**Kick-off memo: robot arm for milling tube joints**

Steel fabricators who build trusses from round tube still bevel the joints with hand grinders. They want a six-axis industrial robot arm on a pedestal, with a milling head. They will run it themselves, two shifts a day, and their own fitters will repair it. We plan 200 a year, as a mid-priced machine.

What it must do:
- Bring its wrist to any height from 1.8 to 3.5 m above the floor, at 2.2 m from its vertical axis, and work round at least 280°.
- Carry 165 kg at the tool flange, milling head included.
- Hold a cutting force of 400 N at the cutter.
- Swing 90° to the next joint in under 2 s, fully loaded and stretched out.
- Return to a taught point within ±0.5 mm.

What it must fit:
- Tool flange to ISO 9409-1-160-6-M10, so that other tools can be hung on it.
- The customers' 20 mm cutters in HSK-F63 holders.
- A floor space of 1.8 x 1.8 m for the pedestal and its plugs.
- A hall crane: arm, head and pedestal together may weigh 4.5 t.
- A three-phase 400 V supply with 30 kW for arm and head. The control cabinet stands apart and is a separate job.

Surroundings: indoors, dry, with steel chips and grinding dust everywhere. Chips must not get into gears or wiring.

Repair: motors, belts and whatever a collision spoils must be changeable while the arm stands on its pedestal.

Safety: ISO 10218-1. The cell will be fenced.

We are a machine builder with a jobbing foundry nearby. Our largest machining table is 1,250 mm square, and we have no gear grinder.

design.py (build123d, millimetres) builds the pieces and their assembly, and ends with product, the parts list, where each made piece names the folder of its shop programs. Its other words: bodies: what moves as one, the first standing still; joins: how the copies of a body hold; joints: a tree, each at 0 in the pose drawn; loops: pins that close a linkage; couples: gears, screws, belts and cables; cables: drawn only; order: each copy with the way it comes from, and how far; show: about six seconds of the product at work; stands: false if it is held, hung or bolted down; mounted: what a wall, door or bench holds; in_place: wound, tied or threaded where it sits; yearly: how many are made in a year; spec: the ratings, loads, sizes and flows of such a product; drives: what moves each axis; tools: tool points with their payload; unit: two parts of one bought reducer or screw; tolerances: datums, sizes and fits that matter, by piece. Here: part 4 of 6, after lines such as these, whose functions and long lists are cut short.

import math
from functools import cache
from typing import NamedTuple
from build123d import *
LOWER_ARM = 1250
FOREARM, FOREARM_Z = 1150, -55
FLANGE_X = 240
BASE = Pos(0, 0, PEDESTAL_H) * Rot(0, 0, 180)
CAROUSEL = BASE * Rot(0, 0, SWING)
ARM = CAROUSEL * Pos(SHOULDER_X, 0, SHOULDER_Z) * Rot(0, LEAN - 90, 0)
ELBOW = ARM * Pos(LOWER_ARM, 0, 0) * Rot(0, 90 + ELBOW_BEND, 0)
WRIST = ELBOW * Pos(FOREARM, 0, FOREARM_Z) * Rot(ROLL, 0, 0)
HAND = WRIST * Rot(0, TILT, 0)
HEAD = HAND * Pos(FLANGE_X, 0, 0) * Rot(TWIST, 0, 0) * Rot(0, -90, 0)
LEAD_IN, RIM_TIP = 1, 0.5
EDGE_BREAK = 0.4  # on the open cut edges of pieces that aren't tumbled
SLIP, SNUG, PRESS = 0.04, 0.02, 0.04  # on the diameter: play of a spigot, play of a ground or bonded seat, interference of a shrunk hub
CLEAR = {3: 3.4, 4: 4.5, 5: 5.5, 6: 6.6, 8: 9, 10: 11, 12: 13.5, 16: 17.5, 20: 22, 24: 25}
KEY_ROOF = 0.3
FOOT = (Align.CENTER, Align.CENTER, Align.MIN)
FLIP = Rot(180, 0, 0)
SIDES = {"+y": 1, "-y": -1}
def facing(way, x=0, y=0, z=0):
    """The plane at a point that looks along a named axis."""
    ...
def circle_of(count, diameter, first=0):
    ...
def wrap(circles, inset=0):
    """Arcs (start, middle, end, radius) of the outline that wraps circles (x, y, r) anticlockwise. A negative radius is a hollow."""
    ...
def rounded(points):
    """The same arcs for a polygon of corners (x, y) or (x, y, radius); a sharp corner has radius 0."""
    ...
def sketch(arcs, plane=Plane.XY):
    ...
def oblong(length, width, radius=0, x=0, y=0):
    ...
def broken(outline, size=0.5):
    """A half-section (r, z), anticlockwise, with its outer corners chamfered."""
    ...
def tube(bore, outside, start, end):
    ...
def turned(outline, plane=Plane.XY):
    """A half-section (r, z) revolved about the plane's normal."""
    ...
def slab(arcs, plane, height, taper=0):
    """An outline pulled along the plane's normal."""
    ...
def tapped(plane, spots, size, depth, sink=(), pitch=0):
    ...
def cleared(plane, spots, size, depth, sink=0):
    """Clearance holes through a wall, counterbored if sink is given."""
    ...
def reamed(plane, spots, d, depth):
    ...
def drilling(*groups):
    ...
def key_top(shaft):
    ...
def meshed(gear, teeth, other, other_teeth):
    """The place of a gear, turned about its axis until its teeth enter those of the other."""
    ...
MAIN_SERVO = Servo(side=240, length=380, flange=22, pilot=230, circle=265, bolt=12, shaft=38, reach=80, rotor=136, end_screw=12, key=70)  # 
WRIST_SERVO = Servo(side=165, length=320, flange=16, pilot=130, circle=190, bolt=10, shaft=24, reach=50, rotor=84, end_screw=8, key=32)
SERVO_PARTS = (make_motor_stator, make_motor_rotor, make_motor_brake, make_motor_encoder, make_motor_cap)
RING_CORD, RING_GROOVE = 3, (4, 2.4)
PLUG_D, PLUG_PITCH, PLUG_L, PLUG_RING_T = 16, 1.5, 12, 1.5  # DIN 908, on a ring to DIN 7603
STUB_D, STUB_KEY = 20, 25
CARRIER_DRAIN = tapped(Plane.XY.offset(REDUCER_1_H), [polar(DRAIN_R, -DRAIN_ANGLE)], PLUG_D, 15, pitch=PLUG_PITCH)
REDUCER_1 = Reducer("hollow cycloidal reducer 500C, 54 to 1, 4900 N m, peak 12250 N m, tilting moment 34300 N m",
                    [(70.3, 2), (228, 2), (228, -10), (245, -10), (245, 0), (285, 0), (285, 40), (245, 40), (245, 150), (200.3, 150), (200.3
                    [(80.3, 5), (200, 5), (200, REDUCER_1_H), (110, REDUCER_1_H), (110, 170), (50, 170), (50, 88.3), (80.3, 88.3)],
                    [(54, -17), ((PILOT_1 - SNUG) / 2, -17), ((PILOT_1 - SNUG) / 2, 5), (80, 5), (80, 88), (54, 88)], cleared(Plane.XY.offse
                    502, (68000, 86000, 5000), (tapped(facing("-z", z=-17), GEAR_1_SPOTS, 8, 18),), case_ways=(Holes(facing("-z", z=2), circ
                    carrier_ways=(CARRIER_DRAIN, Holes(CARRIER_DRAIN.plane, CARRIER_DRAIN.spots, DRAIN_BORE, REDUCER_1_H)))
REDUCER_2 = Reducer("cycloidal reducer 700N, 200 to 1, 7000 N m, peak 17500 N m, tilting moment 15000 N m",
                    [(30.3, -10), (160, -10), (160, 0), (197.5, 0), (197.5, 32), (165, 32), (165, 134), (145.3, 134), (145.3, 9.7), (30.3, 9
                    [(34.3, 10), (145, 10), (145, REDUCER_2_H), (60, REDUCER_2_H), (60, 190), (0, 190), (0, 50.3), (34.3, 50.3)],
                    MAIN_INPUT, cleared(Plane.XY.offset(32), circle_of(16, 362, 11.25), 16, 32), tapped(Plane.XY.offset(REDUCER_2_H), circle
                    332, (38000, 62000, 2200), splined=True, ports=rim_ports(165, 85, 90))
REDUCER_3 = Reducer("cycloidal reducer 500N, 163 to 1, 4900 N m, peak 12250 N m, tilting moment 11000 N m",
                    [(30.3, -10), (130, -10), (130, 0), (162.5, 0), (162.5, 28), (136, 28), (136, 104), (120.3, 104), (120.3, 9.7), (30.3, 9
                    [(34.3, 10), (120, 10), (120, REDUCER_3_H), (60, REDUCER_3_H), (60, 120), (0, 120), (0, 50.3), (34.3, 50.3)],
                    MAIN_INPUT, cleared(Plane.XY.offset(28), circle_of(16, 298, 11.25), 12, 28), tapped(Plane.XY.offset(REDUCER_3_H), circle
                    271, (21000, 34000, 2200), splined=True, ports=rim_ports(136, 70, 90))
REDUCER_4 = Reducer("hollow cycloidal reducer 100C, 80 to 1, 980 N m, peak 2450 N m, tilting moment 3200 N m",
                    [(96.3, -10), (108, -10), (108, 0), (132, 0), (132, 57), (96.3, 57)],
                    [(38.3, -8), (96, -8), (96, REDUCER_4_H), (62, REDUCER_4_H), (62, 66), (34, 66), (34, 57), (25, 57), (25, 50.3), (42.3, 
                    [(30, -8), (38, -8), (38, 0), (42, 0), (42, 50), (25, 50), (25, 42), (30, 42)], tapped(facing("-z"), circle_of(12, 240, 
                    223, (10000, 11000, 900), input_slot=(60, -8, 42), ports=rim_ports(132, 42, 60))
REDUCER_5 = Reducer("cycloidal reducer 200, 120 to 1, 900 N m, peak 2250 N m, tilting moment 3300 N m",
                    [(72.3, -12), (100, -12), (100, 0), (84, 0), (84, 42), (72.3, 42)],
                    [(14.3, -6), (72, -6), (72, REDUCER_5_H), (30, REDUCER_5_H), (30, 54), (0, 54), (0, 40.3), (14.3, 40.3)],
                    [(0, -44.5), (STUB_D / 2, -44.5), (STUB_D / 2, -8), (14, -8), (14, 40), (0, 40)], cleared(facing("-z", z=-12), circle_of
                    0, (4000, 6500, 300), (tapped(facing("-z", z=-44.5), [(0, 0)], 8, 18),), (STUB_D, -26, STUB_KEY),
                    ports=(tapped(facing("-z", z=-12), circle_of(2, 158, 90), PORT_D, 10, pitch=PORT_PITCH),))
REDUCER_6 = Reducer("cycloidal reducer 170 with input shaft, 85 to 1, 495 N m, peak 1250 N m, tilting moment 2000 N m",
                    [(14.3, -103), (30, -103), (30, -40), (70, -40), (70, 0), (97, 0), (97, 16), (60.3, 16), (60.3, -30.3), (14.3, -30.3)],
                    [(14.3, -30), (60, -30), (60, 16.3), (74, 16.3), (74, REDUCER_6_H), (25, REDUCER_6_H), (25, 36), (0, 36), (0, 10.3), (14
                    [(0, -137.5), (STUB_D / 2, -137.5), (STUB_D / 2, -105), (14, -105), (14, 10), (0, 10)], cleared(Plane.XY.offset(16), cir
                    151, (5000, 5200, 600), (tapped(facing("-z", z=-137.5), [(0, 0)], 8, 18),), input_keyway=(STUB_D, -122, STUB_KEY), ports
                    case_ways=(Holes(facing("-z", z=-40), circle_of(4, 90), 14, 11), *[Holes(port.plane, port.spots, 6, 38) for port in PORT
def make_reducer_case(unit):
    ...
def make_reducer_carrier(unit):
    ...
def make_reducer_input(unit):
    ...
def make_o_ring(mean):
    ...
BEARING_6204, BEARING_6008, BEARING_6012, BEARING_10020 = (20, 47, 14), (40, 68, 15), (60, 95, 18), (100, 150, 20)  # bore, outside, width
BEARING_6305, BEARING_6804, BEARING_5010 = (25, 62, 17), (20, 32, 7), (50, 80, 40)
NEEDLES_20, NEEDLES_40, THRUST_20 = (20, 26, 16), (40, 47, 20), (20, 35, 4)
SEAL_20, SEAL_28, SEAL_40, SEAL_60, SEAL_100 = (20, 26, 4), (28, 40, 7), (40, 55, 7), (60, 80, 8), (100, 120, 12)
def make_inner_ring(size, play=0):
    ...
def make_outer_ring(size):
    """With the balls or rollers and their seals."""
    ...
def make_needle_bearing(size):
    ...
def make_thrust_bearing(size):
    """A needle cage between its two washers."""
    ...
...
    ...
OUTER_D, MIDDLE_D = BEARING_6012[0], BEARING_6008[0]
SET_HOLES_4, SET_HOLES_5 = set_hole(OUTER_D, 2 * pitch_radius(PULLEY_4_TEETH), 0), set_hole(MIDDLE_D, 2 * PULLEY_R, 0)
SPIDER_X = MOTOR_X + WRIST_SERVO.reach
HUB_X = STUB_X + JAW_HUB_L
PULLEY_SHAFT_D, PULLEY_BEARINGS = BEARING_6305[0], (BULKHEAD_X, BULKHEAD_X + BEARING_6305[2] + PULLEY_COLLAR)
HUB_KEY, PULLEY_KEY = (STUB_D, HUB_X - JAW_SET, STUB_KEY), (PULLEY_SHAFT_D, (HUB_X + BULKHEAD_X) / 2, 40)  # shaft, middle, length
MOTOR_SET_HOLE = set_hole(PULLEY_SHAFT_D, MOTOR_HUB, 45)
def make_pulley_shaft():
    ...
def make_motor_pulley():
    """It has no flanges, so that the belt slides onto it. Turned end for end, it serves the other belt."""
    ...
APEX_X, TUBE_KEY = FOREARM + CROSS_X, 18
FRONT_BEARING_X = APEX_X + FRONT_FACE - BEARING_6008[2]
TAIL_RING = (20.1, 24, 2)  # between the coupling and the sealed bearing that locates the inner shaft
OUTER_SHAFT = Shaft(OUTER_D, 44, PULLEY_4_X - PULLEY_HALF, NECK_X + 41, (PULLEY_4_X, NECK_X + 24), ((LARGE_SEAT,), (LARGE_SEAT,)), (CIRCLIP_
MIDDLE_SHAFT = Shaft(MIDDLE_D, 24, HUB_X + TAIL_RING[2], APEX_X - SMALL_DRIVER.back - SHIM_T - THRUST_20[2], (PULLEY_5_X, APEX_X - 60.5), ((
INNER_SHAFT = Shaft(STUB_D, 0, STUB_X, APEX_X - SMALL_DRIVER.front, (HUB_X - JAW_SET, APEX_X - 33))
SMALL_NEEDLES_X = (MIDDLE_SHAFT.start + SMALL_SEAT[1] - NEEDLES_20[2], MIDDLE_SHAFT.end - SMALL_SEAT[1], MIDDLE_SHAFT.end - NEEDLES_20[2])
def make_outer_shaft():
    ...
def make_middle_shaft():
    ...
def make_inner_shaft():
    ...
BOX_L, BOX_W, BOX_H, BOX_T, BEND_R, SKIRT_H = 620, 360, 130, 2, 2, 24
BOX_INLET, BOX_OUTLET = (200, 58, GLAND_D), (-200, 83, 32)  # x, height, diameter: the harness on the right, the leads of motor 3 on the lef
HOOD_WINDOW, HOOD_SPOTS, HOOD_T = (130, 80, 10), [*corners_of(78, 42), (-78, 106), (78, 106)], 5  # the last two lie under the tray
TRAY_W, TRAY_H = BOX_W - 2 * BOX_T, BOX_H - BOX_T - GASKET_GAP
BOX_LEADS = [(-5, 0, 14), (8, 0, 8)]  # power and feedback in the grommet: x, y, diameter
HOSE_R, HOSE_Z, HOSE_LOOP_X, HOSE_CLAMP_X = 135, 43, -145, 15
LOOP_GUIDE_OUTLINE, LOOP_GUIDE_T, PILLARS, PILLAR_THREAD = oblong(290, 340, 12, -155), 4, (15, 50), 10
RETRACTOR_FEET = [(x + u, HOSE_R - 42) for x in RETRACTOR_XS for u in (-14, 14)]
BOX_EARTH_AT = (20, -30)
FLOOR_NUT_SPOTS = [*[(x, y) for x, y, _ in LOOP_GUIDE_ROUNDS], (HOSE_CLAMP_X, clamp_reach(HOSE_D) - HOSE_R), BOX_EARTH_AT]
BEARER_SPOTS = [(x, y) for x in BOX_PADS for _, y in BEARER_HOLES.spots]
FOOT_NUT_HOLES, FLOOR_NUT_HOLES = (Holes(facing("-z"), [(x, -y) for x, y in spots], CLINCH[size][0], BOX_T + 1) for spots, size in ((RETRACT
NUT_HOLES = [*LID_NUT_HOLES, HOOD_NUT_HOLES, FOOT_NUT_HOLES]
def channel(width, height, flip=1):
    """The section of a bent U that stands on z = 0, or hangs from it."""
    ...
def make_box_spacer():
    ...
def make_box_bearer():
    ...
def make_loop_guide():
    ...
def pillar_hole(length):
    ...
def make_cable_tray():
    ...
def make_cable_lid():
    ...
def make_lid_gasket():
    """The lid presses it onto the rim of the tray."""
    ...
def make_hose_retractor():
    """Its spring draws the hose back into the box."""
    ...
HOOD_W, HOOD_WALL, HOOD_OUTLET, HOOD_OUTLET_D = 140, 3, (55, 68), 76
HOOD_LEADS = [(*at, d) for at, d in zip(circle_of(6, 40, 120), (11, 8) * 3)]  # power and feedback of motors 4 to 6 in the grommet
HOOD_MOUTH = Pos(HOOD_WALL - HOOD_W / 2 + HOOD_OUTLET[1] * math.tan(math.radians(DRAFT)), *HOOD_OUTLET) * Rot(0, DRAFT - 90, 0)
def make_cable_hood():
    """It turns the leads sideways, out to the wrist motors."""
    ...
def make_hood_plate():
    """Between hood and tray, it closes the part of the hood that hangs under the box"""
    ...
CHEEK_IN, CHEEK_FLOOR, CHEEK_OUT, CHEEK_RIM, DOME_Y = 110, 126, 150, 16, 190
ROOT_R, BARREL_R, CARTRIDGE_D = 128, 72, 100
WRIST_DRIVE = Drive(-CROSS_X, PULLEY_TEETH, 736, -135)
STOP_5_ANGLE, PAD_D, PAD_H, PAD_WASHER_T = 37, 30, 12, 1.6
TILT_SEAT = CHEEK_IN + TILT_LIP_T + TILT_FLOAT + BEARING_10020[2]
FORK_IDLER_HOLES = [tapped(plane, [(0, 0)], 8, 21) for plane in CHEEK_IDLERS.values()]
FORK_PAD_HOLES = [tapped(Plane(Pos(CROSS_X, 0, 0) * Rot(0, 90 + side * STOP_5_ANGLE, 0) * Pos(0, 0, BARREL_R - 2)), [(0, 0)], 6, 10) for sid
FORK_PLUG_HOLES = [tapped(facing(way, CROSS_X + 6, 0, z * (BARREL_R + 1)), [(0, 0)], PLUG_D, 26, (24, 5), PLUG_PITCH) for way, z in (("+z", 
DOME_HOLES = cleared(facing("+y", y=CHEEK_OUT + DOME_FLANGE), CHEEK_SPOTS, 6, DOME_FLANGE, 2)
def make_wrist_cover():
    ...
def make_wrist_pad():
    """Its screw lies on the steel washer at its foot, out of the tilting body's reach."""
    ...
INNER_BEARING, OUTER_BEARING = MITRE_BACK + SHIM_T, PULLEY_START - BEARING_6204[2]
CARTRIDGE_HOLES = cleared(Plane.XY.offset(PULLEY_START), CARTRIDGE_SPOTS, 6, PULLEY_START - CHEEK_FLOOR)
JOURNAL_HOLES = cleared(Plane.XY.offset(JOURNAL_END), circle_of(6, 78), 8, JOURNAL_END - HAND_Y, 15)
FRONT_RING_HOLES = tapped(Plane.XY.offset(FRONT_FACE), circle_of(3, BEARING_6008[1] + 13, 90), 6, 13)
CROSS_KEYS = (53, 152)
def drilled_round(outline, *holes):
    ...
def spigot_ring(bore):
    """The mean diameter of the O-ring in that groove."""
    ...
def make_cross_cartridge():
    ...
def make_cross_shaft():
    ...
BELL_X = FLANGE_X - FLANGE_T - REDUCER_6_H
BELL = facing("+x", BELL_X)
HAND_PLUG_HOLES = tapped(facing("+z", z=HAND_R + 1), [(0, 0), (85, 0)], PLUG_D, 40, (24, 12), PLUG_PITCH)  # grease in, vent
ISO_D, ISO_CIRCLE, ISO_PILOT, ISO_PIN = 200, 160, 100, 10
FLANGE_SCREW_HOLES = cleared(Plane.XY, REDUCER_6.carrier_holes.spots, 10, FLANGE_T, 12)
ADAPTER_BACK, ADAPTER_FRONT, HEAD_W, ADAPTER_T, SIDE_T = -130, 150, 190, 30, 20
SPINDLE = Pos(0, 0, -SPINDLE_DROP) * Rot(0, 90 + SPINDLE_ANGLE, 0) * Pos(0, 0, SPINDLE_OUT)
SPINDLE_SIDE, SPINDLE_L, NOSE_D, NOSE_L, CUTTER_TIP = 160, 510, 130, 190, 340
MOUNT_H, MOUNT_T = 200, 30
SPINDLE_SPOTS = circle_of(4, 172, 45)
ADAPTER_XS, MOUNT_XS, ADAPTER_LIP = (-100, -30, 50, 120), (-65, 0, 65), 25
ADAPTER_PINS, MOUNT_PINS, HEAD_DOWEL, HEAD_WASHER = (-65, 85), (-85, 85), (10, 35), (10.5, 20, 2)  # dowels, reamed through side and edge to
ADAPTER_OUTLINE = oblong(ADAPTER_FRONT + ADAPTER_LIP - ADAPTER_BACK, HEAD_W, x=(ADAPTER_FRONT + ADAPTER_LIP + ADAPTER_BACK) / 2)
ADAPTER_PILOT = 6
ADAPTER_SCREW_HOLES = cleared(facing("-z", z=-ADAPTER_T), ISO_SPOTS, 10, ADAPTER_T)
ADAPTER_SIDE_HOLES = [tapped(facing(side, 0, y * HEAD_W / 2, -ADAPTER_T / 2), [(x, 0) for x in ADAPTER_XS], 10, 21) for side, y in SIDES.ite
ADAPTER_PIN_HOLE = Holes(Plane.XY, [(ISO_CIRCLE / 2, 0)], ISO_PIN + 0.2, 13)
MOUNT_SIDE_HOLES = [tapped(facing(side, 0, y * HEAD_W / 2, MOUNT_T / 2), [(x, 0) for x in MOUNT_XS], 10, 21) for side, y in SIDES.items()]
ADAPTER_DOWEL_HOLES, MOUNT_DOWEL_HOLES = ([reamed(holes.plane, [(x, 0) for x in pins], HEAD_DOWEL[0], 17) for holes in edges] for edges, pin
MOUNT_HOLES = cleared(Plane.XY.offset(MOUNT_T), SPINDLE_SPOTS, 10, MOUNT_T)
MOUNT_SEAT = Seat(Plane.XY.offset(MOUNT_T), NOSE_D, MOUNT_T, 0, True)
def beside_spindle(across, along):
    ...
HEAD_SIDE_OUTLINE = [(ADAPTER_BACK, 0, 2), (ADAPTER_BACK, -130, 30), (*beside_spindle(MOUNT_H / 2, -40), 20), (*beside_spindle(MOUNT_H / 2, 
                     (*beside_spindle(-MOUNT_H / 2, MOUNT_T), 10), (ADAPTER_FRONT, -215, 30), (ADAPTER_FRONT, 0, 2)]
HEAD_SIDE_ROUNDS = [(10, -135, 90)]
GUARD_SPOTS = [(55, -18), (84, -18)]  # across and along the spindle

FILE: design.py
# The hose ends in a ball holder on the far side, which takes its pull; behind the holder its leads end in a plug on the spindle's terminal box
SPINDLE_SOCKET, TERMINAL_W = (-106, -372), 110
HOLDER_AT, HOLDER_T, HOLDER_FEET = beside_spindle(*SPINDLE_SOCKET), 10, [(-112, -68), (-112, -108), (-74, -88)]
HOLDER_OUTLINE = [(*HOLDER_AT, 54), (*HOLDER_FEET[1], 16), (*HOLDER_FEET[2], 16), (-88, -20, -26)]
HOLDER_ROUNDS = [(*HOLDER_AT, 66), *[(x, z, CLEAR[8]) for x, z in HOLDER_FEET]]
HOLDER_HOLES = tapped(facing("+z", *HOLDER_AT, HOLDER_T), circle_of(4, 92, 45), 5, HOLDER_T + 2)
BALL_R, BALL_Z, BALL_NECK = 35, 20, 45
HEAD_SIDE_HOLES = [cleared(Plane.XY.offset(SIDE_T), [(x, -ADAPTER_T / 2) for x in ADAPTER_XS] + [beside_spindle(x, MOUNT_T / 2) for x in MOUNT_XS], 10, SIDE_T),
                   reamed(Plane.XY.offset(SIDE_T), [(x, -ADAPTER_T / 2) for x in ADAPTER_PINS] + [beside_spindle(x, MOUNT_T / 2) for x in MOUNT_PINS], HEAD_DOWEL[0], SIDE_T + 2),
                   tapped(Plane.XY.offset(SIDE_T), [beside_spindle(*spot) for spot in GUARD_SPOTS], 6, SIDE_T + 2), tapped(Plane.XY.offset(SIDE_T), HOLDER_FEET, 8, SIDE_T + 3)]


def make_head_adapter():
    with BuildPart() as adapter:
        add(slab(rounded(ADAPTER_OUTLINE), Plane.XY, -ADAPTER_T))
        chamfer(adapter.faces().filter_by(Axis.Z).edges(), EDGE_BREAK)
        Cylinder((ISO_PILOT - SLIP) / 2, ADAPTER_PILOT, align=FOOT)
        chamfer(adapter.edges().sort_by(Axis.Z)[-1], LEAD_IN)
        add(drilling(ADAPTER_SCREW_HOLES, ADAPTER_PIN_HOLE, *ADAPTER_SIDE_HOLES, *ADAPTER_DOWEL_HOLES), mode=Mode.SUBTRACT)
    return adapter.part


def make_head_side():
    with BuildPart() as side:
        add(plate(HEAD_SIDE_OUTLINE, SIDE_T, rounds=HEAD_SIDE_ROUNDS, holes=HEAD_SIDE_HOLES))
        chamfer(side.faces().filter_by(Axis.Z).edges(), EDGE_BREAK)
    return side.part


def make_holder_bracket():
    with BuildPart() as bracket:
        extrude(sketch(wrap(HOLDER_OUTLINE)), HOLDER_T, dir=(0, 0, 1))
        for x, y, d in HOLDER_ROUNDS:
            with Locations((x, y, HOLDER_T)):
                Hole(d / 2)
        add(drilling(HOLDER_HOLES), mode=Mode.SUBTRACT)
    return bracket.part


def make_hose_holder():
    with BuildPart() as holder:
        add(turned([(33, 0), (52, 0), (52, HOLDER_FLANGE), (40, HOLDER_FLANGE), (40, BALL_Z + 10, 2), (33, BALL_Z + 10)]))
        with Locations((0, 0, BALL_Z)):
            Sphere(BALL_R + SWIVEL_PLAY, mode=Mode.SUBTRACT)
        add(drilling(cleared(Plane.XY.offset(HOLDER_FLANGE), HOLDER_HOLES.spots, 5, HOLDER_FLANGE)), mode=Mode.SUBTRACT)
    return holder.part


def make_holder_ball():
    """Its ribs, which lie in the hose's corrugations, are left out"""
    with BuildPart() as ball:
        Sphere(BALL_R)
        add(turned(broken(tube(0, HOSE_D + 7, 0, BALL_NECK))))
        add(turned([(0, -BALL_R), (BALL_R, -BALL_R), (BALL_R, -12), (HOSE_D / 2, -12, 8), (HOSE_D / 2, BALL_NECK), (0, BALL_NECK)]), mode=Mode.SUBTRACT)
    return ball.part


SPINDLE_PLUG_L, SPINDLE_PLUG_THREAD = 50, tapped(facing("-z"), [(0, 0)], 40, 14, pitch=1.5)
RECEPTACLE = facing("-y", SPINDLE_SOCKET[0], -TERMINAL_W / 2, SPINDLE_SOCKET[1])
RECEPTACLE_THREAD = SPINDLE_PLUG_THREAD._replace(plane=RECEPTACLE.offset(11), depth=11)


def make_spindle_plug():
    r, depth = SPINDLE_PLUG_THREAD.d / 2, SPINDLE_PLUG_THREAD.depth
    return turned(broken([(r, 0), (24, 0), (24, 22), (22, 22), (22, SPINDLE_PLUG_L), (18, SPINDLE_PLUG_L), (18, SPINDLE_PLUG_L - 8), (0, SPINDLE_PLUG_L - 8), (0, depth), (r, depth)]))


def make_spindle_mount():
    with BuildPart() as mount:
        Box(MOUNT_H, HEAD_W, MOUNT_T, align=FOOT)
        add(MOUNT_SEAT.cutter(), mode=Mode.SUBTRACT)
        add(drilling(MOUNT_HOLES, *MOUNT_SIDE_HOLES, *MOUNT_DOWEL_HOLES), mode=Mode.SUBTRACT)
    return mount.part


SHROUD_D, SHROUD_STEP, SHROUD_L = 200, 140, 175
SHROUD_BORE = NOSE_D + 10
NOSE_SHROUD = broken([(SHROUD_BORE / 2, 0), (SHROUD_D / 2, 0), (SHROUD_D / 2, SHROUD_STEP - 12), (SHROUD_D / 2 - 3, SHROUD_STEP - EDGE_BREAK), (SHROUD_D / 2 - 3 - EDGE_BREAK, SHROUD_STEP),
                      (75, SHROUD_STEP), (75, SHROUD_L), (SHROUD_BORE / 2, SHROUD_L)], LEAD_IN)
SHROUD_HOLES = cleared(Plane.XY.offset(SHROUD_STEP), SPINDLE_SPOTS, 10, SHROUD_STEP, SHROUD_STEP - 50)


def make_nose_shroud():
    return drilled_round(NOSE_SHROUD, SHROUD_HOLES)


GUARD_L, GUARD_TOP, GUARD_DEPTH = 280, 45, 100
GUARD_W = HEAD_W + 2 * SIDE_T + 2 * BOX_T


def make_chip_guard():
    """A trough under the nose; its floor is z = 0 and it runs along x."""
    with BuildPart() as guard:
        add(slab(channel(GUARD_W, GUARD_DEPTH), facing("+x"), GUARD_L))
        add([turned(tube(0, d, -GUARD_W, GUARD_W), facing("+y", x, 0, z)) for x, z, d in GUARD_ROUNDS], mode=Mode.SUBTRACT)
    return guard.part


GUARD_BACK = 30
GUARD = SPINDLE * Pos(GUARD_TOP + GUARD_DEPTH, 0, -GUARD_BACK) * Rot(0, -90, 0)
GUARD_ROUNDS = [(GUARD_BACK + along, GUARD_TOP + GUARD_DEPTH - across, d) for (across, along), d in zip([*GUARD_SPOTS, (MOUNT_XS[2], MOUNT_T / 2)], (CLEAR[6], CLEAR[6], HEAD_WASHER[1] + 4))]
GUARD_HOLES = [cleared(facing(side, y=y * GUARD_W / 2), [(x, -y * z) for x, z, _ in GUARD_ROUNDS[:2]], 6, BOX_T) for side, y in SIDES.items()]
SPINDLE_THREADS = tapped(Plane.XY, SPINDLE_SPOTS, 10, 24)
COWL_L, FLUTE_XS = 110, (-36, 0, 36)  # the fan's cowl; cooling grooves along the flanks


def make_spindle_body():
    with BuildPart() as body:
        with BuildSketch() as section:
            Rectangle(SPINDLE_SIDE, SPINDLE_SIDE)
            chamfer(section.vertices(), 14)
        extrude(amount=-SPINDLE_L)
        chamfer(body.faces().sort_by(Axis.Z)[0].edges(), 10)
        with BuildSketch(Plane.XY.offset(COWL_L - SPINDLE_L)):
            add(section.sketch)
            offset(section.sketch, -2, kind=Kind.INTERSECTION, mode=Mode.SUBTRACT)
        extrude(amount=3, mode=Mode.SUBTRACT)
        with Locations([(x, side * SPINDLE_SIDE / 2, COWL_L + 3 - SPINDLE_L) for x in FLUTE_XS for side in (-1, 1)]):
            Box(10, 8, SPINDLE_L - COWL_L - 40, align=FOOT, mode=Mode.SUBTRACT)
        add(slab(rounded(oblong(40, TERMINAL_W - 4, 8, -SPINDLE_SIDE / 2 - 10)), Plane.XY.offset(15 - SPINDLE_L), 100))  # terminal box
        add(slab(rounded(oblong(66, TERMINAL_W, 5, -SPINDLE_SIDE / 2 - 23)), Plane.XY.offset(SPINDLE_SOCKET[1] - 27), 54))
        add(turned(broken(tube(0, RECEPTACLE_THREAD.d, -1, RECEPTACLE_THREAD.depth)), RECEPTACLE))
        add(turned(broken(tube(0, NOSE_D, 0, NOSE_L), 2)))
        add(turned([(0, -380), (25.1, -380), (25.1, -330), (41, -330), (41, -90), (25.1, -90), (25.1, NOSE_L), (0, NOSE_L)]), mode=Mode.SUBTRACT)
        add(drilling(SPINDLE_THREADS), mode=Mode.SUBTRACT)
    return body.part


def make_spindle_rotor():
    """The HSK-F63 holder and its 20 mm cutter, which come out, are one with it"""
    with BuildPart() as rotor:
        add(turned([(0, -370), (25, -370), (25, -329.8), (40, -329.8), (40, -90.2), (25, -90.2), (25, NOSE_L + 1), (31.5, NOSE_L + 1), (31.5, NOSE_L + 27), (24, NOSE_L + 27), (20, CUTTER_TIP - 80),
                    (10, CUTTER_TIP - 80), (10, CUTTER_TIP - 3), (7, CUTTER_TIP), (0, CUTTER_TIP)]))
        with Locations((0, 0, CUTTER_TIP - 45)):
            with PolarLocations(10, 4):
                Cylinder(4.5, 45, align=FOOT, mode=Mode.SUBTRACT)  # flutes
    return rotor.part


# ================================================================ places
def on(frame, plane):
    return frame * plane.location


def seated(frame, *groups, lift=0):
    """Where screw heads bear: on the floor of each counterbore, or lifted over a tapped hole."""
    return [frame * place for holes in groups for place in holes.places(lift - (holes.sink[1] if holes.sink else 0))]


def up(z):
    return Pos(0, 0, z)


def posts(frame, plane, spots=((0, 0),)):
    return [on(frame, plane) * Pos(*at) for at in spots]


SIDE_WALLS = [facing("-y", y=y).location for y in (-INSIDE_Y, PEDESTAL_Y)]
CORNER_WALLS = [Plane(((CORNER + WALL_T) / 2 - PEDESTAL_X, side * (PEDESTAL_Y - (CORNER + WALL_T) / 2), 0), x_dir=(-side, -1, 0), z_dir=(-1, side, 0)).location for side in (-1, 1)]
CONNECTORS = [on(on(BASE, PANEL), facing("-z", y, PORT_H / 2)) for y in PLUG_YS]
STANDOFFS = seated(on(BASE, PANEL), PANEL_HOLES[1])
ZERO_BLOCK = on(CAROUSEL, facing("-y", RIM_R + 8, MARK_W / 2, MARK_Z))
LEVER = on(ARM, facing("-y", y=ARM_Y + LEVER_T))
BALANCER_PINS = [on(CAROUSEL, PIVOT), LEVER * Pos(*LEVER_PIN, LEVER_T)]
ARM_COVERS = [on(ARM, facing("-y", x, COVER_Y)) for x in ARM_ENDS]
EYE_BEARINGS = [pin * up(PIN_COLLAR) for pin in BALANCER_PINS]
BUFFERS = posts(CAROUSEL, HUB, STOP_2_SPOTS) + posts(ELBOW, ELBOW_SEAT, STOP_3_SPOTS)
STOP_PINS = posts(ARM, ARM_STOP) + posts(LEVER, LEVER_STOP)
CRUSH_TUBES = [on(on(BASE, STOP_1), seat.plane.offset(-seat.depth)) for seat in CRUSH_SEATS]
CABLE_ENTRY = BASE * up(CUP_Z - 11 + GUIDE_L) * Rot(0, 0, 90)
DRAIN_PLUG = on(BASE, DRAIN.offset(-1))
PLUG_SEATS = seated(CAROUSEL, TABLE_PLUG_HOLE) + seated(WRIST, *FORK_PLUG_HOLES[::-1]) + seated(HAND, HAND_PLUG_HOLES)
GASKET_SPACERS = seated(BASE, PORT_HOLES)
CABLE_BOX = ELBOW * BOX
HOOD_PLATE = on(CABLE_BOX, facing("-x", -BOX_L / 2, 0, BOX_H / 2))
HOOD = HOOD_PLATE * up(BOX_T)
BEARERS = [CABLE_BOX * Pos(x, 0, -BEARER_T) for x in BOX_PADS]
SHORT_PILLARS = [CABLE_BOX * Pos(x, y, BOX_T) for x, y in FLOOR_NUT_SPOTS[:-1]]
LONG_PILLARS = [place * up(PILLARS[0] + LOOP_GUIDE_T) for place in SHORT_PILLARS[:-1]]
LOOP_GUIDES = [CABLE_BOX * up(BOX_T + z) for z in (PILLARS[0], sum(PILLARS) + LOOP_GUIDE_T)]
BOX_GROMMET, BOX_BOOT = (on(CABLE_BOX, facing(side, x, y * (TRAY_W / 2 - BOX_T), z)) for (side, y), (x, z, _) in zip(SIDES.items(), (BOX_OUTLET, BOX_INLET)))
SWIVELS = [cover * up(COVER_T) for cover in ARM_COVERS]
COLUMN_GROMMET = on(CAROUSEL, facing("-y", OUTLET_AT[0], COLUMN_RIGHT + COLUMN_WALL, OUTLET_AT[1]))
TRUNK_CLAMP, TABLE_CLAMP = BASE * Pos(TRUNK_X, 0, TRUNK_PAD_Z) * FLIP, CAROUSEL * Pos(0, TABLE_CLAMP_Y, TABLE_Z - 6) * Rot(0, 0, -90)
EARTH_SEATS = seated(on(BASE, PANEL), PANEL_HOLES[2]) + seated(BASE, BASE_EARTH_HOLE) + seated(ARM, ARM_EARTH_HOLES) + [CABLE_BOX * Pos(*BOX_EARTH_AT, BOX_T)]
EARTH_LUGS = [seat * up(EARTH_WASHER_T) for seat in EARTH_SEATS]
CLINCH_NUTS = seated(CABLE_BOX, *NUT_HOLES) + [HOOD_PLATE * Pos(*at) * FLIP for at in HOOD_SPOTS[4:]]
BOX_SCREW_SEATS = [nut * up(-2 * BOX_T) * FLIP for nut in CLINCH_NUTS[:6]]
COLLAR_SCREWS = seated(ELBOW, COLLAR_HOLES)
HOSE_BRACKET = on(ELBOW, NECK.offset(-COLLAR_T - BRACKET_T)) * Rot(0, 0, BRACKET_TURN)
MOUNT = HEAD * SPINDLE
HOLDER_BRACKET = on(HEAD, facing("-y", y=-HEAD_W / 2 - SIDE_T))
HOSE_HOLDER, SPINDLE_PLUG = on(HOLDER_BRACKET, HOLDER_HOLES.plane), on(MOUNT, RECEPTACLE)
HOLDER_BALL = HOSE_HOLDER * up(BALL_Z)
HEAD_WASHERS = seated(HEAD, *ADAPTER_SIDE_HOLES, lift=SIDE_T) + seated(MOUNT, *MOUNT_SIDE_HOLES, lift=SIDE_T)
HEAD_DOWELS = seated(HEAD, *ADAPTER_DOWEL_HOLES, lift=SIDE_T - HEAD_DOWEL[1]) + seated(MOUNT, *MOUNT_DOWEL_HOLES, lift=SIDE_T - HEAD_DOWEL[1])

MAIN_MOTORS = [CAROUSEL * Pos(*MOTOR_1_AT, TABLE_Z) * Rot(0, 0, -90), on(CAROUSEL, MOTOR_2_SEAT), on(ELBOW, MOTOR_3_SEAT) * Rot(0, 0, -90)]
WRIST_MOTORS = [on(ELBOW, seat) * Rot(0, 0, 180) for seat in MOTOR_SEATS]

REDUCERS = (REDUCER_1, REDUCER_2, REDUCER_3, REDUCER_4, REDUCER_5, REDUCER_6)
CASES = [on(CAROUSEL, facing("-z", z=REDUCER_1_Z)), on(CAROUSEL, HUB), on(ELBOW, ELBOW_SEAT), on(ELBOW, NECK), on(WRIST, facing("-y", y=CHEEK_FLOOR)), on(HAND, BELL)]
CARRIERS = [on(BASE, facing("-z", z=REDUCER_1_Z)), on(ARM, facing("-y", y=HUB_Y)), on(ARM, facing("-y", LOWER_ARM, ELBOW_Y)), on(WRIST, facing("+x", NECK_X - FOREARM)),
            on(HAND, facing("-y", y=CHEEK_FLOOR)), HEAD * FLIP * up(BELL_X - FLANGE_X)]
REDUCER_PLUGS = [place for case, unit in zip(CASES, REDUCERS) for place in seated(case, *unit.ports)]
NIPPLES = [*seated(CARRIERS[0], CARRIER_DRAIN), on(BASE, DRAIN.offset(-DRAIN_BOSS)) * FLIP]

# Each shaft has its keys on +x, and is turned so that its gear is in mesh.
CENTRE_GEAR = CAROUSEL * up(REDUCER_1_Z + 17)
MAIN_SHAFTS = [meshed(MAIN_MOTORS[0] * FLIP, PINION_1_TEETH, CENTRE_GEAR, GEAR_1_TEETH), MAIN_MOTORS[1] * FLIP, MAIN_MOTORS[2] * FLIP]
CROSS_SHAFTS = [on(WRIST, facing("+y", CROSS_X)), on(WRIST, facing("-y", CROSS_X)), on(WRIST, facing("-y"))]
PULLEYS = [*CROSS_SHAFTS, on(WRIST, facing("+y"))]
LARGE_MITRE, SMALL_MITRE = (meshed(on(WRIST, facing("-x", CROSS_X)), gear.teeth, mate, gear.teeth) for gear, mate in zip((LARGE_DRIVER, SMALL_DRIVER), CROSS_SHAFTS))
HAND_MITRE = meshed(on(HAND, facing("+x")), SMALL_DRIVEN.teeth, CROSS_SHAFTS[2], SMALL_DRIVEN.teeth)
TUBES, INNER = (mitre * FLIP * up(-APEX_X) for mitre in (LARGE_MITRE, SMALL_MITRE))
SHAFT_PULLEYS = [TUBES * up(x) * FLIP for x in (PULLEY_4_X, PULLEY_5_X)]
DRIVE_BELTS = [on(ELBOW, plane) for plane in BELT_PLANES]
BELT_PHASES = [Plane(belt).x_dir.get_signed_angle(Plane(pulley).x_dir, Plane(belt).z_dir) for belt, pulley in zip(DRIVE_BELTS, SHAFT_PULLEYS)]


def belted(k, x, drive):
    """The place of a motor's shaft, turned until the belt's teeth lie in its pulley."""
    turn = drive.leave + ((math.radians(BELT_PHASES[k]) - drive.leave) * pitch_radius(drive.teeth) - drive.span * math.sin(drive.leave)) / PULLEY_R
    return DRIVE_BELTS[k] * Pos(-drive.span, 0, x - MOTOR_X) * Rot(0, 0, math.degrees(turn)) * FLIP


WRIST_SHAFTS = [belted(0, PULLEY_4_X, DRIVE_4), belted(1, PULLEY_5_X, DRIVE_5), INNER * up(MOTOR_X)]
DRIVEN_SHAFTS = [shaft * up(-MOTOR_X) for shaft in WRIST_SHAFTS]
MOTOR_PULLEYS = [DRIVEN_SHAFTS[0] * up(BULKHEAD_X) * FLIP, DRIVEN_SHAFTS[1] * up(HUB_X)]
PULLEY_BEARING_PLACES = [shaft * up(x) for shaft in DRIVEN_SHAFTS[:2] for x in PULLEY_BEARINGS]
SHAFT_HUBS, MOTOR_HUBS = [shaft * up(HUB_X) * FLIP for shaft in DRIVEN_SHAFTS], [shaft * up(SPIDER_X - JAW_HUB_L) for shaft in DRIVEN_SHAFTS]
SET_SCREWS = [on(hub, facing("+x", key_top(shaft) - KEY_ROOF + SET_L, 0, z)) for hubs, shaft, z in (
    (SHAFT_PULLEYS[:1], OUTER_D, 0), (SHAFT_PULLEYS[1:], MIDDLE_D, 0), (MOTOR_PULLEYS, PULLEY_SHAFT_D, MOTOR_SET_HOLE.plane.origin.Z), (SHAFT_HUBS, STUB_D, JAW_SET), (MOTOR_HUBS, WRIST_SERVO.shaft, JAW_SET)) for hub in hubs]
INPUTS = [CENTRE_GEAR * up(-17) * FLIP, *[shaft * up(DRIVE_SPAN) for shaft in MAIN_SHAFTS[1:]], TUBES * up(NECK_X), PULLEYS[3] * up(CHEEK_FLOOR) * FLIP, HAND_MITRE * up(BELL_X)]
APEX = on(WRIST, facing("+x", CROSS_X))
JOURNAL = on(HAND, facing("-y"))
CROSS_BEARINGS = [shaft * up(z) for shaft in CROSS_SHAFTS for z in (INNER_BEARING, OUTER_BEARING)]
REAR_BEARING, FRONT_BEARING = on(ELBOW, BULKHEAD) * FLIP, APEX * up(FRONT_BEARING_X - APEX_X)
RING_WASHERS = seated(ELBOW, *REAR_RING_HOLES) + seated(APEX, FRONT_RING_HOLES)
TILT_BEARING = PULLEYS[2] * up(TILT_SEAT - BEARING_10020[2])
SEALS = [case * up(-11 - SEAL_60[2]) for case in CASES[1:3]]
SMALL_SHIMS = [*[mitre * up(MITRE_BACK) for mitre in (*CROSS_SHAFTS, HAND_MITRE)], SMALL_MITRE * up(SMALL_DRIVER.back)]
IDLERS, PADS = seated(WRIST, *FORK_IDLER_HOLES) + seated(ELBOW, *REAR_IDLER_HOLES), seated(WRIST, *FORK_PAD_HOLES)
RING_SIDE = (RING_GROOVE[0] - RING_GROOVE[1]) / 2
END_WASHER = (8.4, 23, 4)  # DIN 6340; it bridges a hub's bore, and carries the whole pull of its screw
END_WASHERS = [*[pulley * up(PULLEY_END) for pulley in PULLEYS],
               *[mitre * up(MITRE_FRONT) * FLIP for mitre in (*CROSS_SHAFTS, HAND_MITRE)], SMALL_MITRE * up(SMALL_DRIVER.front) * FLIP]
PINION_END = MAIN_SHAFTS[0] * up(MAIN_SERVO.reach + 1)
SHAFT_KEYS = [shaft * up(z) for shaft in CROSS_SHAFTS for z in CROSS_KEYS] + [shaft * up(HUB_KEY[1]) for shaft in DRIVEN_SHAFTS[:2]] + [INPUTS[5] * up(REDUCER_6.input_keyway[1])]


class Screws(NamedTuple):
    """Cap screws, class 12.9, or button head screws, class 10.9."""
    size: int
    length: int
    places: list
    button: bool = False


SCREWS = {
    "Foot screw": Screws(24, 90, seated(BASE, FOOT_HOLES)),
    "Base cup screw": Screws(16, 60, seated(BASE, CUP_HOLES)),
    "Connector plate screw": Screws(6, 20, [spacer * up(GASKET_GAP + PANEL_T) for spacer in GASKET_SPACERS]),
    "Connector screw": Screws(4, 10, seated(on(BASE, PANEL), PANEL_HOLES[0], lift=PLUG_FLANGE)),
    "Board screw": Screws(3, 6, [post * up(STANDOFF_L + BOARD_T) for post in STANDOFFS]),
    "Canopy screw, thread lock": Screws(6, 16, seated(BASE, CANOPY_HOLES, lift=CANOPY_T)),
    "Earth screw": Screws(6, 10, [lug * up(LUG_T) for lug in EARTH_LUGS]),
    "Clamp screw, thread lock": Screws(8, 16, seated(BASE, TRUNK_CLAMP_HOLE, lift=CLAMP_FOOT) + seated(CAROUSEL, TABLE_CLAMP_HOLE, lift=CLAMP_FOOT)),
    "Base cover screw, thread lock": Screws(6, 12, seated(BASE, FLOOR_HOLES, lift=FLOOR_T), True),
    "Stop block screw": Screws(20, 100, seated(on(BASE, STOP_1), BLOCK_HOLES)),
    "Buffer screw": Screws(24, 120, [post * up(POST_GRIP) for post in BUFFERS]),
    "Stop pin screw": Screws(24, 120, [STOP_PINS[0] * up(POST_GRIP)]),
    "Lever stop screw": Screws(24, 100, [STOP_PINS[1] * up(POST_GRIP)]),
    "Reducer 1 screw": Screws(16, 65, seated(CASES[0], REDUCER_1.case_holes)),
    "Centre gear screw": Screws(8, 45, seated(CENTRE_GEAR, GEAR_1_HOLES)),
    "Draw screw, thread lock": Screws(MAIN_SERVO.end_screw, 80, [shaft * up(DRAW_SEAT) for shaft in MAIN_SHAFTS[1:]]),
    "Column screw": Screws(16, 50, seated(CAROUSEL, TABLE_COLUMN_HOLES)),
    "Zero block screw": Screws(8, 40, seated(ZERO_BLOCK, MARK_HOLES)),
    "Main motor screw": Screws(12, 35, seated(CAROUSEL, TABLE_MOTOR_HOLES, COLUMN_MOTOR_HOLES, lift=MAIN_SERVO.flange)),
    "Elbow motor screw": Screws(12, 45, seated(ELBOW, ELBOW_MOTOR_HOLES, lift=MAIN_SERVO.flange)),
    "Reducer 2 screw": Screws(16, 60, seated(CASES[1], REDUCER_2.case_holes)),
    "Shoulder screw": Screws(16, 100, seated(ARM, ARM_BOLT_HOLES[0])),
    "Balancer screw, thread lock": Screws(20, 110, [pin * up(PIN_END + PIN_CAP_T) for pin in BALANCER_PINS]),
    "Elbow screw": Screws(16, 65, seated(ARM, ARM_BOLT_HOLES[1])),
    "Arm cover screw, thread lock": Screws(6, 16, seated(ARM, *ARM_COVER_HOLES, lift=COVER_T)),
    "Swivel screw, thread lock": Screws(5, 10, [place for cover in ARM_COVERS for place in seated(cover, SWIVEL_HOLES, lift=HOLDER_FLANGE)]),
    "Reducer 3 screw": Screws(12, 50, seated(CASES[2], REDUCER_3.case_holes)),
    "Motor plate screw": Screws(8, 40, seated(ELBOW, PLATE_SCREW_HOLES)),
    "Wrist motor screw": Screws(WRIST_SERVO.bolt, 35, seated(ELBOW, *PLATE_MOTOR_HOLES, lift=WRIST_SERVO.flange)),
    "Ring screw, thread lock": Screws(6, 12, [washer * up(RING_WASHER[2]) for washer in RING_WASHERS], True),
    "End screw, thread lock": Screws(8, 16, [washer * up(END_WASHER[2]) for washer in END_WASHERS], True),
    "Collar screw": Screws(10, 45, COLLAR_SCREWS[:BRACKET_SCREWS.start] + COLLAR_SCREWS[BRACKET_SCREWS.stop:]),
    "Bracket screw": Screws(10, 55, [place * up(BRACKET_T) for place in COLLAR_SCREWS[BRACKET_SCREWS]]),
    "Box foot screw": Screws(8, 35, seated(ELBOW, BOX_HOLES, lift=BOX_LIFT + BOX_T)),
    "Box lid screw, thread lock": Screws(4, 8, BOX_SCREW_SEATS),
    "Bearer screw, thread lock": Screws(6, 10, [CABLE_BOX * Pos(x, y, BOX_T) for x, y in BEARER_SPOTS], True),
    "Hood screw, thread lock": Screws(4, 12, [HOOD * Pos(x, y, HOOD_T) for x, y in HOOD_SPOTS]),
    "Box screw, thread lock": Screws(4, 10, [CABLE_BOX * Pos(x, y, BOX_T + HOOD_T) for x, y in RETRACTOR_FEET]),
    "Loop guide screw, thread lock": Screws(6, 12, [place * up(PILLARS[1] + LOOP_GUIDE_T) for place in LONG_PILLARS], True),
    "Hose clamp screw, thread lock": Screws(6, 10, [SHORT_PILLARS[-1] * up(PILLARS[0] + CLAMP_FOOT)], True),
    "Fork screw": Screws(12, 75, seated(CARRIERS[3], REDUCER_4.carrier_holes)),
    "Cartridge screw": Screws(6, 20, [place for shaft in CROSS_SHAFTS[:2] for place in seated(shaft, CARTRIDGE_HOLES)]),
    "Reducer 5 screw": Screws(8, 25, seated(CASES[4], REDUCER_5.case_holes)),
    "Idler screw": Screws(8, 40, [idler * up(IDLER_GRIP) for idler in IDLERS]),
    "Pad screw, thread lock": Screws(6, 10, [pad * up(PAD_WASHER_T) for pad in PADS], True),
    "Wrist cover screw, thread lock": Screws(6, 16, seated(WRIST, DOME_HOLES) + seated(WRIST * FLIP, DOME_HOLES)),
    "Tilt body screw": Screws(10, 60, seated(CARRIERS[4], REDUCER_5.carrier_holes)),
    "Journal screw": Screws(8, 60, seated(JOURNAL, JOURNAL_HOLES)),
    "Reducer 6 screw": Screws(8, 30, seated(CASES[5], REDUCER_6.case_holes)),
    "Flange screw": Screws(10, 35, seated(HEAD * FLIP, FLANGE_SCREW_HOLES)),
    "Adapter screw": Screws(10, 45, seated(HEAD, ADAPTER_SCREW_HOLES)),
    "Head side screw, thread lock": Screws(10, 40, [washer * up(HEAD_WASHER[2]) for washer in HEAD_WASHERS]),
    "Spindle screw": Screws(10, 100, seated(MOUNT * up(MOUNT_T), SHROUD_HOLES)),
    "Guard screw, thread lock": Screws(6, 16, seated(HEAD * GUARD, *GUARD_HOLES)),
    "Holder bracket screw, thread lock": Screws(8, 25, [HOLDER_BRACKET * Pos(x, z, HOLDER_T) for x, z in HOLDER_FEET]),
    "Holder screw, thread lock": Screws(5, 16, seated(HOLDER_BRACKET, HOLDER_HOLES, lift=HOLDER_FLANGE)),
}


def screws(name):
    size, length, places, button = SCREWS[name]
    screw = make_button_screw(size, length) if button else make_screw(size, length)
    return [(place, screw) for place in places]


if __name__ == "__main__":
    side_wall, corner_wall, rib, sleeve = make_side_wall(), make_corner_wall(), make_pedestal_rib(), make_anchor_sleeve()
    connector, standoff, gasket_spacer = make_connector(), make_standoff(STANDOFF_THREAD, 5.5, PANEL_T), make_washer(6.4, GASKET_SPACER_D, GASKET_GAP)
    grease_plug, plug_ring, earth_lug, clinch_nut = make_grease_plug(), make_washer(16.2, 20, PLUG_RING_T), make_earth_lug(), make_clinch_nut(4)
    stop_post, buffer_sleeve, crush_tube = make_stop_post(), make_buffer_sleeve(), make_crush_tube()
    main_stator, main_rotor, main_brake, main_encoder, main_cap = (make(MAIN_SERVO) for make in SERVO_PARTS)
    wrist_stator, wrist_rotor, wrist_brake, wrist_encoder, wrist_cap = (make(WRIST_SERVO) for make in SERVO_PARTS)
    input_shaft, seal, reducer_plug, earth_washer, window_plug = make_input_shaft(), make_lip_seal(SEAL_60), make_reducer_plug(), make_toothed_washer(), make_hole_plug(WINDOW_D)
    balancer_pin, pin_cap, arm_cover, swivel, swivel_sleeve, spacer = make_balancer_pin(), make_pin_cap(), make_arm_cover(), make_conduit_swivel(), make_swivel_sleeve(), make_box_spacer()
    foot_pad, foot_dowel, column_dowel, plate_dowel, block_dowel, head_dowel = make_foot_pad(), make_dowel(20, 70), make_dowel(16, 40), make_dowel(8, 35), make_dowel(6, 24), make_dowel(*HEAD_DOWEL)
    outer_key, middle_key, inner_key, shaft_key = make_key(OUTER_D, TUBE_KEY), make_key(MIDDLE_D, TUBE_KEY), make_key(STUB_D, TUBE_KEY), make_key(STUB_D, STUB_KEY)
    pulley_shaft, pulley_key, motor_pulley = make_pulley_shaft(), make_key(PULLEY_SHAFT_D, PULLEY_KEY[2]), make_motor_pulley()
    motor_hub, shaft_hub, spider = make_jaw_hub(WRIST_SERVO.shaft), make_jaw_hub(STUB_D), make_coupling_spider()
    large_needles, small_needles = make_needle_bearing(NEEDLES_40), make_needle_bearing(NEEDLES_20)
    (inner_ring, outer_ring), (pulley_inner, pulley_outer), (eye_inner, eye_outer) = ((make_inner_ring(size), make_outer_ring(size)) for size in (BEARING_6204, BEARING_6305, BEARING_5010))
    cartridge, cross_shaft, pulley, belt, idler, pad = make_cross_cartridge(), make_cross_shaft(), make_pulley(STUB_D, 28, 48, PULLEY_START, BELT_Y), make_belt(WRIST_DRIVE), make_idler(), make_wrist_pad()
    small_mitre, wrist_cover, head_side, spigot_o_ring = make_mitre_gear(SMALL_DRIVEN), make_wrist_cover(), make_head_side(), make_o_ring(spigot_ring(CARTRIDGE_D))
    head_washer, end_washer, ring_washer, set_screw = make_washer(*HEAD_WASHER), make_washer(*END_WASHER), make_washer(*RING_WASHER), make_set_screw()
    vent_plug, hose_nipple, cross_seal, small_shim, lever_dowel = make_vent_plug(), make_hose_nipple(), make_lip_seal(SEAL_28), make_washer(*SMALL_SHIM), make_dowel(*LEVER_DOWEL)
    bearer, loop_guide, floor_nut = make_box_bearer(), make_loop_guide(), make_clinch_nut(6)
    short_pillar, long_pillar = (make_standoff(pillar_hole(length), 10, PILLAR_THREAD) for length in PILLARS)
    assembly = Compound(children=[
        up(TOE_H - DECK_T) * make_deck_plate(),  # Deck plate-1
        *[Pos(x, y) * sleeve for x, y in ANCHORS],  # Anchor sleeve
        *[place * side_wall for place in SIDE_WALLS],  # Side wall
        facing("+x", PEDESTAL_X - WALL_T).location * make_rear_wall(),  # Rear wall-1
        facing("+x", -PEDESTAL_X).location * make_front_wall(),  # Front wall-1
        *[place * corner_wall for place in CORNER_WALLS],  # Corner wall
        facing("+x", -PEDESTAL_X - TOE).location * make_toe_bar(),  # Toe bar-1
        *[facing("+x", x - WALL_T / 2, 0, WALL_H).location * rib for x in RIB_X],  # Pedestal rib
        up(WALL_H) * make_top_plate(),  # Top plate-1
        *[BASE * Rot(0, 0, angle) * up(-FOOT_PAD_T) * foot_pad for angle in FOOT_ANGLES],  # Foot pad
        *[BASE * Pos(x, y, -30) * foot_dowel for x, y in FOOT_DOWELS],  # Foot dowel
        BASE * make_base(),  # Base-1

        BASE * up(CUP_Z - 11) * make_guide_tube(),  # Guide tube-1
        CABLE_ENTRY * make_cable_entry(),  # Cable entry-1
        CABLE_ENTRY * make_entry_insert(),  # Entry insert-1
        BASE * up(FLOOR_Z - FLOOR_T) * make_base_cover(),  # Base cover-1
        BASE * up(FLOOR_Z) * make_washer(*FLOOR_TAPE),  # Base cover gasket-1
        on(BASE, STOP_1) * make_stop_block(),  # Stop block-1
        *[place * crush_tube for place in CRUSH_TUBES],  # Crush tube
        TRUNK_CLAMP * make_harness_clamp(TRUNK_D),  # Trunk clamp-1
        *[place * earth_lug for place in EARTH_LUGS],  # Earth lug
        *[place * earth_washer for place in EARTH_SEATS],  # Earth washer
        on(BASE, PORT.offset(-GASKET_T)) * make_connector_gasket(),  # Connector gasket-1
        *[place * gasket_spacer for place in GASKET_SPACERS],  # Gasket spacer
        on(BASE, PANEL) * make_connector_plate(),  # Connector plate-1
        BASE * up(PORT_H) * make_connector_canopy(),  # Connector canopy-1
        *[place * connector for place in CONNECTORS],  # Connector
        *[place * standoff for place in STANDOFFS],  # Standoff
        BASE * BOARD * make_feedback_board(),  # Feedback board-1
        *[place * stop_post for place in BUFFERS + STOP_PINS],  # Stop post
        *[place * buffer_sleeve for place in BUFFERS],  # Buffer sleeve
        *[place * plug_ring for place in PLUG_SEATS],  # Plug ring
        *[place * up(PLUG_RING_T) * grease_plug for place in PLUG_SEATS[::2]],  # Grease plug
        *[place * up(PLUG_RING_T) * vent_plug for place in PLUG_SEATS[1::2]],  # Vent plug
        *[place * hose_nipple for place in NIPPLES],  # Drain nipple
        DRAIN_PLUG * make_drain_plug(),  # Drain plug-1
        *[place * reducer_plug for place in REDUCER_PLUGS],  # Reducer plug
        CAROUSEL * make_turntable(),  # Turntable-1
        CAROUSEL * make_column(),  # Column-1
        *[CAROUSEL * Pos(x, y, TABLE_Z + 16) * FLIP * column_dowel for x, y in COLUMN_DOWELS],  # Column dowel
        ZERO_BLOCK * make_zero_block(),  # Zero block-1
        *[place * block_dowel for place in seated(CAROUSEL, TABLE_MARK_HOLES[1], lift=-12)],  # Block dowel
        CAROUSEL * Pos(*HATCH_AT, TABLE_Z - 6) * make_hole_plug(HATCH_D),  # Hatch plug-1
        COLUMN_GROMMET * make_grommet(OUTLET_D, COLUMN_WALL),  # Column grommet-1
        TABLE_CLAMP * make_harness_clamp(CONDUIT_D),  # Harness clamp-1
        MAIN_MOTORS[0] * up(-MOTOR_1_SEAT.depth) * make_o_ring(MAIN_SERVO.pilot - RING_CORD),  # Motor O-ring-1
        CAROUSEL * up(TABLE_Z) * FLIP * make_lip_seal(SEAL_100),  # Guide tube seal-1
        CENTRE_GEAR * make_centre_gear(),  # Centre gear-1
        MAIN_SHAFTS[0] * make_pinion_1(),  # Pinion 1-1
        PINION_END * make_end_plate(),  # End plate-1
        PINION_END * up(END_PLATE_T) * make_pinion_screw(),  # Pinion screw, thread lock-1
        *[place * main_stator for place in MAIN_MOTORS],  # Main motor stator
        *[place * FLIP * main_rotor for place in MAIN_SHAFTS],  # Main motor rotor
        *[place * main_brake for place in MAIN_MOTORS],  # Main motor brake
        *[place * main_encoder for place in MAIN_MOTORS],  # Main motor encoder
        *[place * main_cap for place in MAIN_MOTORS],  # Main motor cap
        *[place * wrist_stator for place in WRIST_MOTORS],  # Wrist motor stator
        *[place * FLIP * wrist_rotor for place in WRIST_SHAFTS],  # Wrist motor rotor
        *[place * wrist_brake for place in WRIST_MOTORS],  # Wrist motor brake
        *[place * wrist_encoder for place in WRIST_MOTORS],  # Wrist motor encoder
        *[place * wrist_cap for place in WRIST_MOTORS],  # Wrist motor cap
        CASES[0] * make_reducer_case(REDUCER_1),  # Reducer 1 case-1
        CARRIERS[0] * make_reducer_carrier(REDUCER_1),  # Reducer 1 carrier-1
        INPUTS[0] * make_reducer_input(REDUCER_1),  # Reducer 1 input-1
        CASES[0] * make_o_ring(REDUCER_1.ring),  # O-ring 1-1
        CASES[1] * make_reducer_case(REDUCER_2),  # Reducer 2 case-1
        CARRIERS[1] * make_reducer_carrier(REDUCER_2),  # Reducer 2 carrier-1
        INPUTS[1] * make_reducer_input(REDUCER_2),  # Reducer 2 input-1
        CASES[1] * make_o_ring(REDUCER_2.ring),  # O-ring 2-1
        CASES[2] * make_reducer_case(REDUCER_3),  # Reducer 3 case-1
        CARRIERS[2] * make_reducer_carrier(REDUCER_3),  # Reducer 3 carrier-1
        INPUTS[2] * make_reducer_input(REDUCER_3),  # Reducer 3 input-1
        CASES[2] * make_o_ring(REDUCER_3.ring),  # O-ring 3-1
        CASES[3] * make_reducer_case(REDUCER_4),  # Reducer 4 case-1
        CARRIERS[3] * make_reducer_carrier(REDUCER_4),  # Reducer 4 carrier-1
        INPUTS[3] * make_reducer_input(REDUCER_4),  # Reducer 4 input-1
        CASES[3] * make_o_ring(REDUCER_4.ring),  # O-ring 4-1
        CASES[4] * make_reducer_case(REDUCER_5),  # Reducer 5 case-1
        CARRIERS[4] * make_reducer_carrier(REDUCER_5),  # Reducer 5 carrier-1
        INPUTS[4] * make_reducer_input(REDUCER_5),  # Reducer 5 input-1
        CASES[5] * make_reducer_case(REDUCER_6),  # Reducer 6 case-1
        CARRIERS[5] * make_reducer_carrier(REDUCER_6),  # Reducer 6 carrier-1
        INPUTS[5] * make_reducer_input(REDUCER_6),  # Reducer 6 input-1
        CASES[5] * make_o_ring(REDUCER_6.ring),  # O-ring 6-1
        *[place * input_shaft for place in MAIN_SHAFTS[1:]],  # Input shaft
        *[place * seal for place in SEALS],  # Shaft seal
        LEVER * make_balancer_lever(),  # Balancer lever-1
        *[place * balancer_pin for place in BALANCER_PINS],  # Balancer pin
        *[place * up(PIN_END) * pin_cap for place in BALANCER_PINS],  # Pin cap
        *[place * eye_outer for place in EYE_BEARINGS],  # Eye bearing outer ring
        *[place * eye_inner for place in EYE_BEARINGS],  # Eye bearing inner ring
        BALANCER * make_balancer_barrel(),  # Balancer barrel-1
        BALANCER * make_balancer_accumulators(),  # Balancer accumulators-1
        BALANCER * Pos(BALANCER_L, 0, 0) * make_balancer_rod(),  # Balancer rod-1
        ARM * make_lower_arm(),  # Lower arm-1
        *[place * lever_dowel for place in seated(ARM, ARM_DOWEL_HOLES, lift=-LEVER_DOWEL[1] / 2)],  # Lever dowel
        *[place * arm_cover for place in ARM_COVERS],  # Arm cover
        *[place * swivel for place in SWIVELS],  # Conduit swivel
        *[place * swivel_sleeve for place in SWIVELS],  # Swivel sleeve
        BOX_BOOT * make_box_boot(BOX_T),  # Box boot-1
        BOX_BOOT * up(BOOT_L - BAND_W - 2) * make_boot_band(),  # Boot clip-1
        ELBOW * make_forearm(),  # Forearm-1
        *[on(ELBOW, plane) * window_plug for plane in WINDOWS],  # Window plug
        ELBOW * make_motor_plate(),  # Motor plate-1
        *[on(ELBOW, facing("-x", PLATE_X + 12, y, z)) * plate_dowel for y, z in PLATE_DOWELS],  # Plate dowel
        *[place * spacer for place in seated(ELBOW, BOX_HOLES)],  # Box spacer
        CABLE_BOX * make_cable_tray(),  # Cable tray-1
        CABLE_BOX * make_cable_lid(),  # Cable lid-1
        CABLE_BOX * up(BOX_H - BOX_T - GASKET_T) * make_lid_gasket(),  # Lid gasket-1
        *[place * clinch_nut for place in CLINCH_NUTS],  # Clinch nut
        *[place * floor_nut for place in seated(CABLE_BOX, FLOOR_NUT_HOLES)[:-1]],  # Pillar nut
        seated(CABLE_BOX, FLOOR_NUT_HOLES)[-1] * floor_nut,  # Earth nut-1
        *[place * bearer for place in BEARERS],  # Box bearer
        *[place * short_pillar for place in SHORT_PILLARS],  # Short pillar
        *[place * long_pillar for place in LONG_PILLARS],  # Long pillar
        *[place * loop_guide for place in LOOP_GUIDES],  # Loop guide
        LOOP_GUIDES[0] * Pos(HOSE_CLAMP_X, -HOSE_R) * make_harness_clamp(HOSE_D, 6),  # Hose clamp-1
        HOOD_PLATE * make_hood_plate(),  # Hood plate-1
        BOX_GROMMET * make_grommet(BOX_OUTLET[2], BOX_T, BOX_LEADS),  # Box grommet-1
        CABLE_BOX * make_hose_retractor(),  # Hose retractor-1
        HOSE_BRACKET * make_hose_bracket(),  # Hose bracket-1
        HOSE_BRACKET * Pos(*HOSE_EYE) * make_grommet(EYE_HOLE, BRACKET_T),  # Hose guide-1
        HOOD * make_cable_hood(),  # Cable hood-1
        HOOD * HOOD_MOUTH * make_grommet(HOOD_OUTLET_D, HOOD_WALL, HOOD_LEADS),  # Hood grommet-1
        *[place * motor_hub for place in MOTOR_HUBS],  # Motor hub
        *[place * up(SPIDER_X) * spider for place in DRIVEN_SHAFTS],  # Coupling spider
        *[place * shaft_hub for place in SHAFT_HUBS],  # Shaft hub
        *[place * pulley_shaft for place in DRIVEN_SHAFTS[:2]],  # Pulley shaft
        *[place * up(PULLEY_KEY[1]) * pulley_key for place in DRIVEN_SHAFTS[:2]],  # Pulley key
        *[place * pulley_outer for place in PULLEY_BEARING_PLACES],  # Pulley bearing outer ring
        *[place * pulley_inner for place in PULLEY_BEARING_PLACES],  # Pulley bearing inner ring
        *[place * motor_pulley for place in MOTOR_PULLEYS],  # Motor pulley
        SHAFT_PULLEYS[0] * make_pulley(OUTER_D, 70, 80, PULLEY_4_X - BULKHEAD_X, 0, PULLEY_4_TEETH, [SET_HOLES_4]),  # Shaft pulley 4-1
        SHAFT_PULLEYS[1] * make_pulley(MIDDLE_D, 60, 66, -PULLEY_HALF - 2, 0, PULLEY_TEETH, [SET_HOLES_5]),  # Shaft pulley 5-1
        DRIVE_BELTS[0] * make_belt(DRIVE_4, BELT_PHASES[0]),  # Drive belt 4-1
        DRIVE_BELTS[1] * make_belt(DRIVE_5, BELT_PHASES[1]),  # Drive belt 5-1
        *[place * set_screw for place in SET_SCREWS],  # Set screw, thread lock
        TUBES * make_outer_shaft(),  # Outer shaft-1
        TUBES * make_middle_shaft(),  # Middle shaft-1
        INNER * make_inner_shaft(),  # Inner shaft-1
        *[TUBES * up(x) * outer_key for x in OUTER_SHAFT.keys],  # Outer key
        *[TUBES * up(x) * middle_key for x in MIDDLE_SHAFT.keys],  # Middle key
        *[INNER * up(x) * inner_key for x in INNER_SHAFT.keys],  # Inner key
        *[TUBES * up(x) * large_needles for x in (OUTER_SHAFT.start, OUTER_SHAFT.end - NEEDLES_40[2])],  # Large needle bearing
        *[TUBES * up(x) * small_needles for x in SMALL_NEEDLES_X],  # Small needle bearing
        TUBES * up(SMALL_NEEDLES_X[2] - SEAL_20[2] - 1) * make_lip_seal(SEAL_20),  # Inner seal-1
        TUBES * up(MIDDLE_SHAFT.end) * make_thrust_bearing(THRUST_20),  # Small thrust bearing-1
        TUBES * up(MIDDLE_SHAFT.start) * make_outer_ring(BEARING_6804),  # Tail bearing outer ring-1
        TUBES * up(MIDDLE_SHAFT.start) * make_inner_ring(BEARING_6804, SNUG),  # Tail bearing inner ring-1
        TUBES * up(HUB_X) * make_washer(*TAIL_RING),  # Tail ring-1
        TUBES * up(FRONT_BEARING_X - CIRCLIP_40.thickness) * make_circlip(CIRCLIP_40),  # Circlip-1
        TUBES * up(BULKHEAD_X + BEARING_6012[2]) * make_circlip(CIRCLIP_60),  # Rear circlip-1
        *[place * ring_washer for place in RING_WASHERS],  # Ring washer
        REAR_BEARING * make_outer_ring(BEARING_6012),  # Rear bearing outer ring-1
        REAR_BEARING * make_inner_ring(BEARING_6012, SNUG),  # Rear bearing inner ring-1
        FRONT_BEARING * make_outer_ring(BEARING_6008),  # Front bearing outer ring-1
        FRONT_BEARING * make_inner_ring(BEARING_6008, SNUG),  # Front bearing inner ring-1
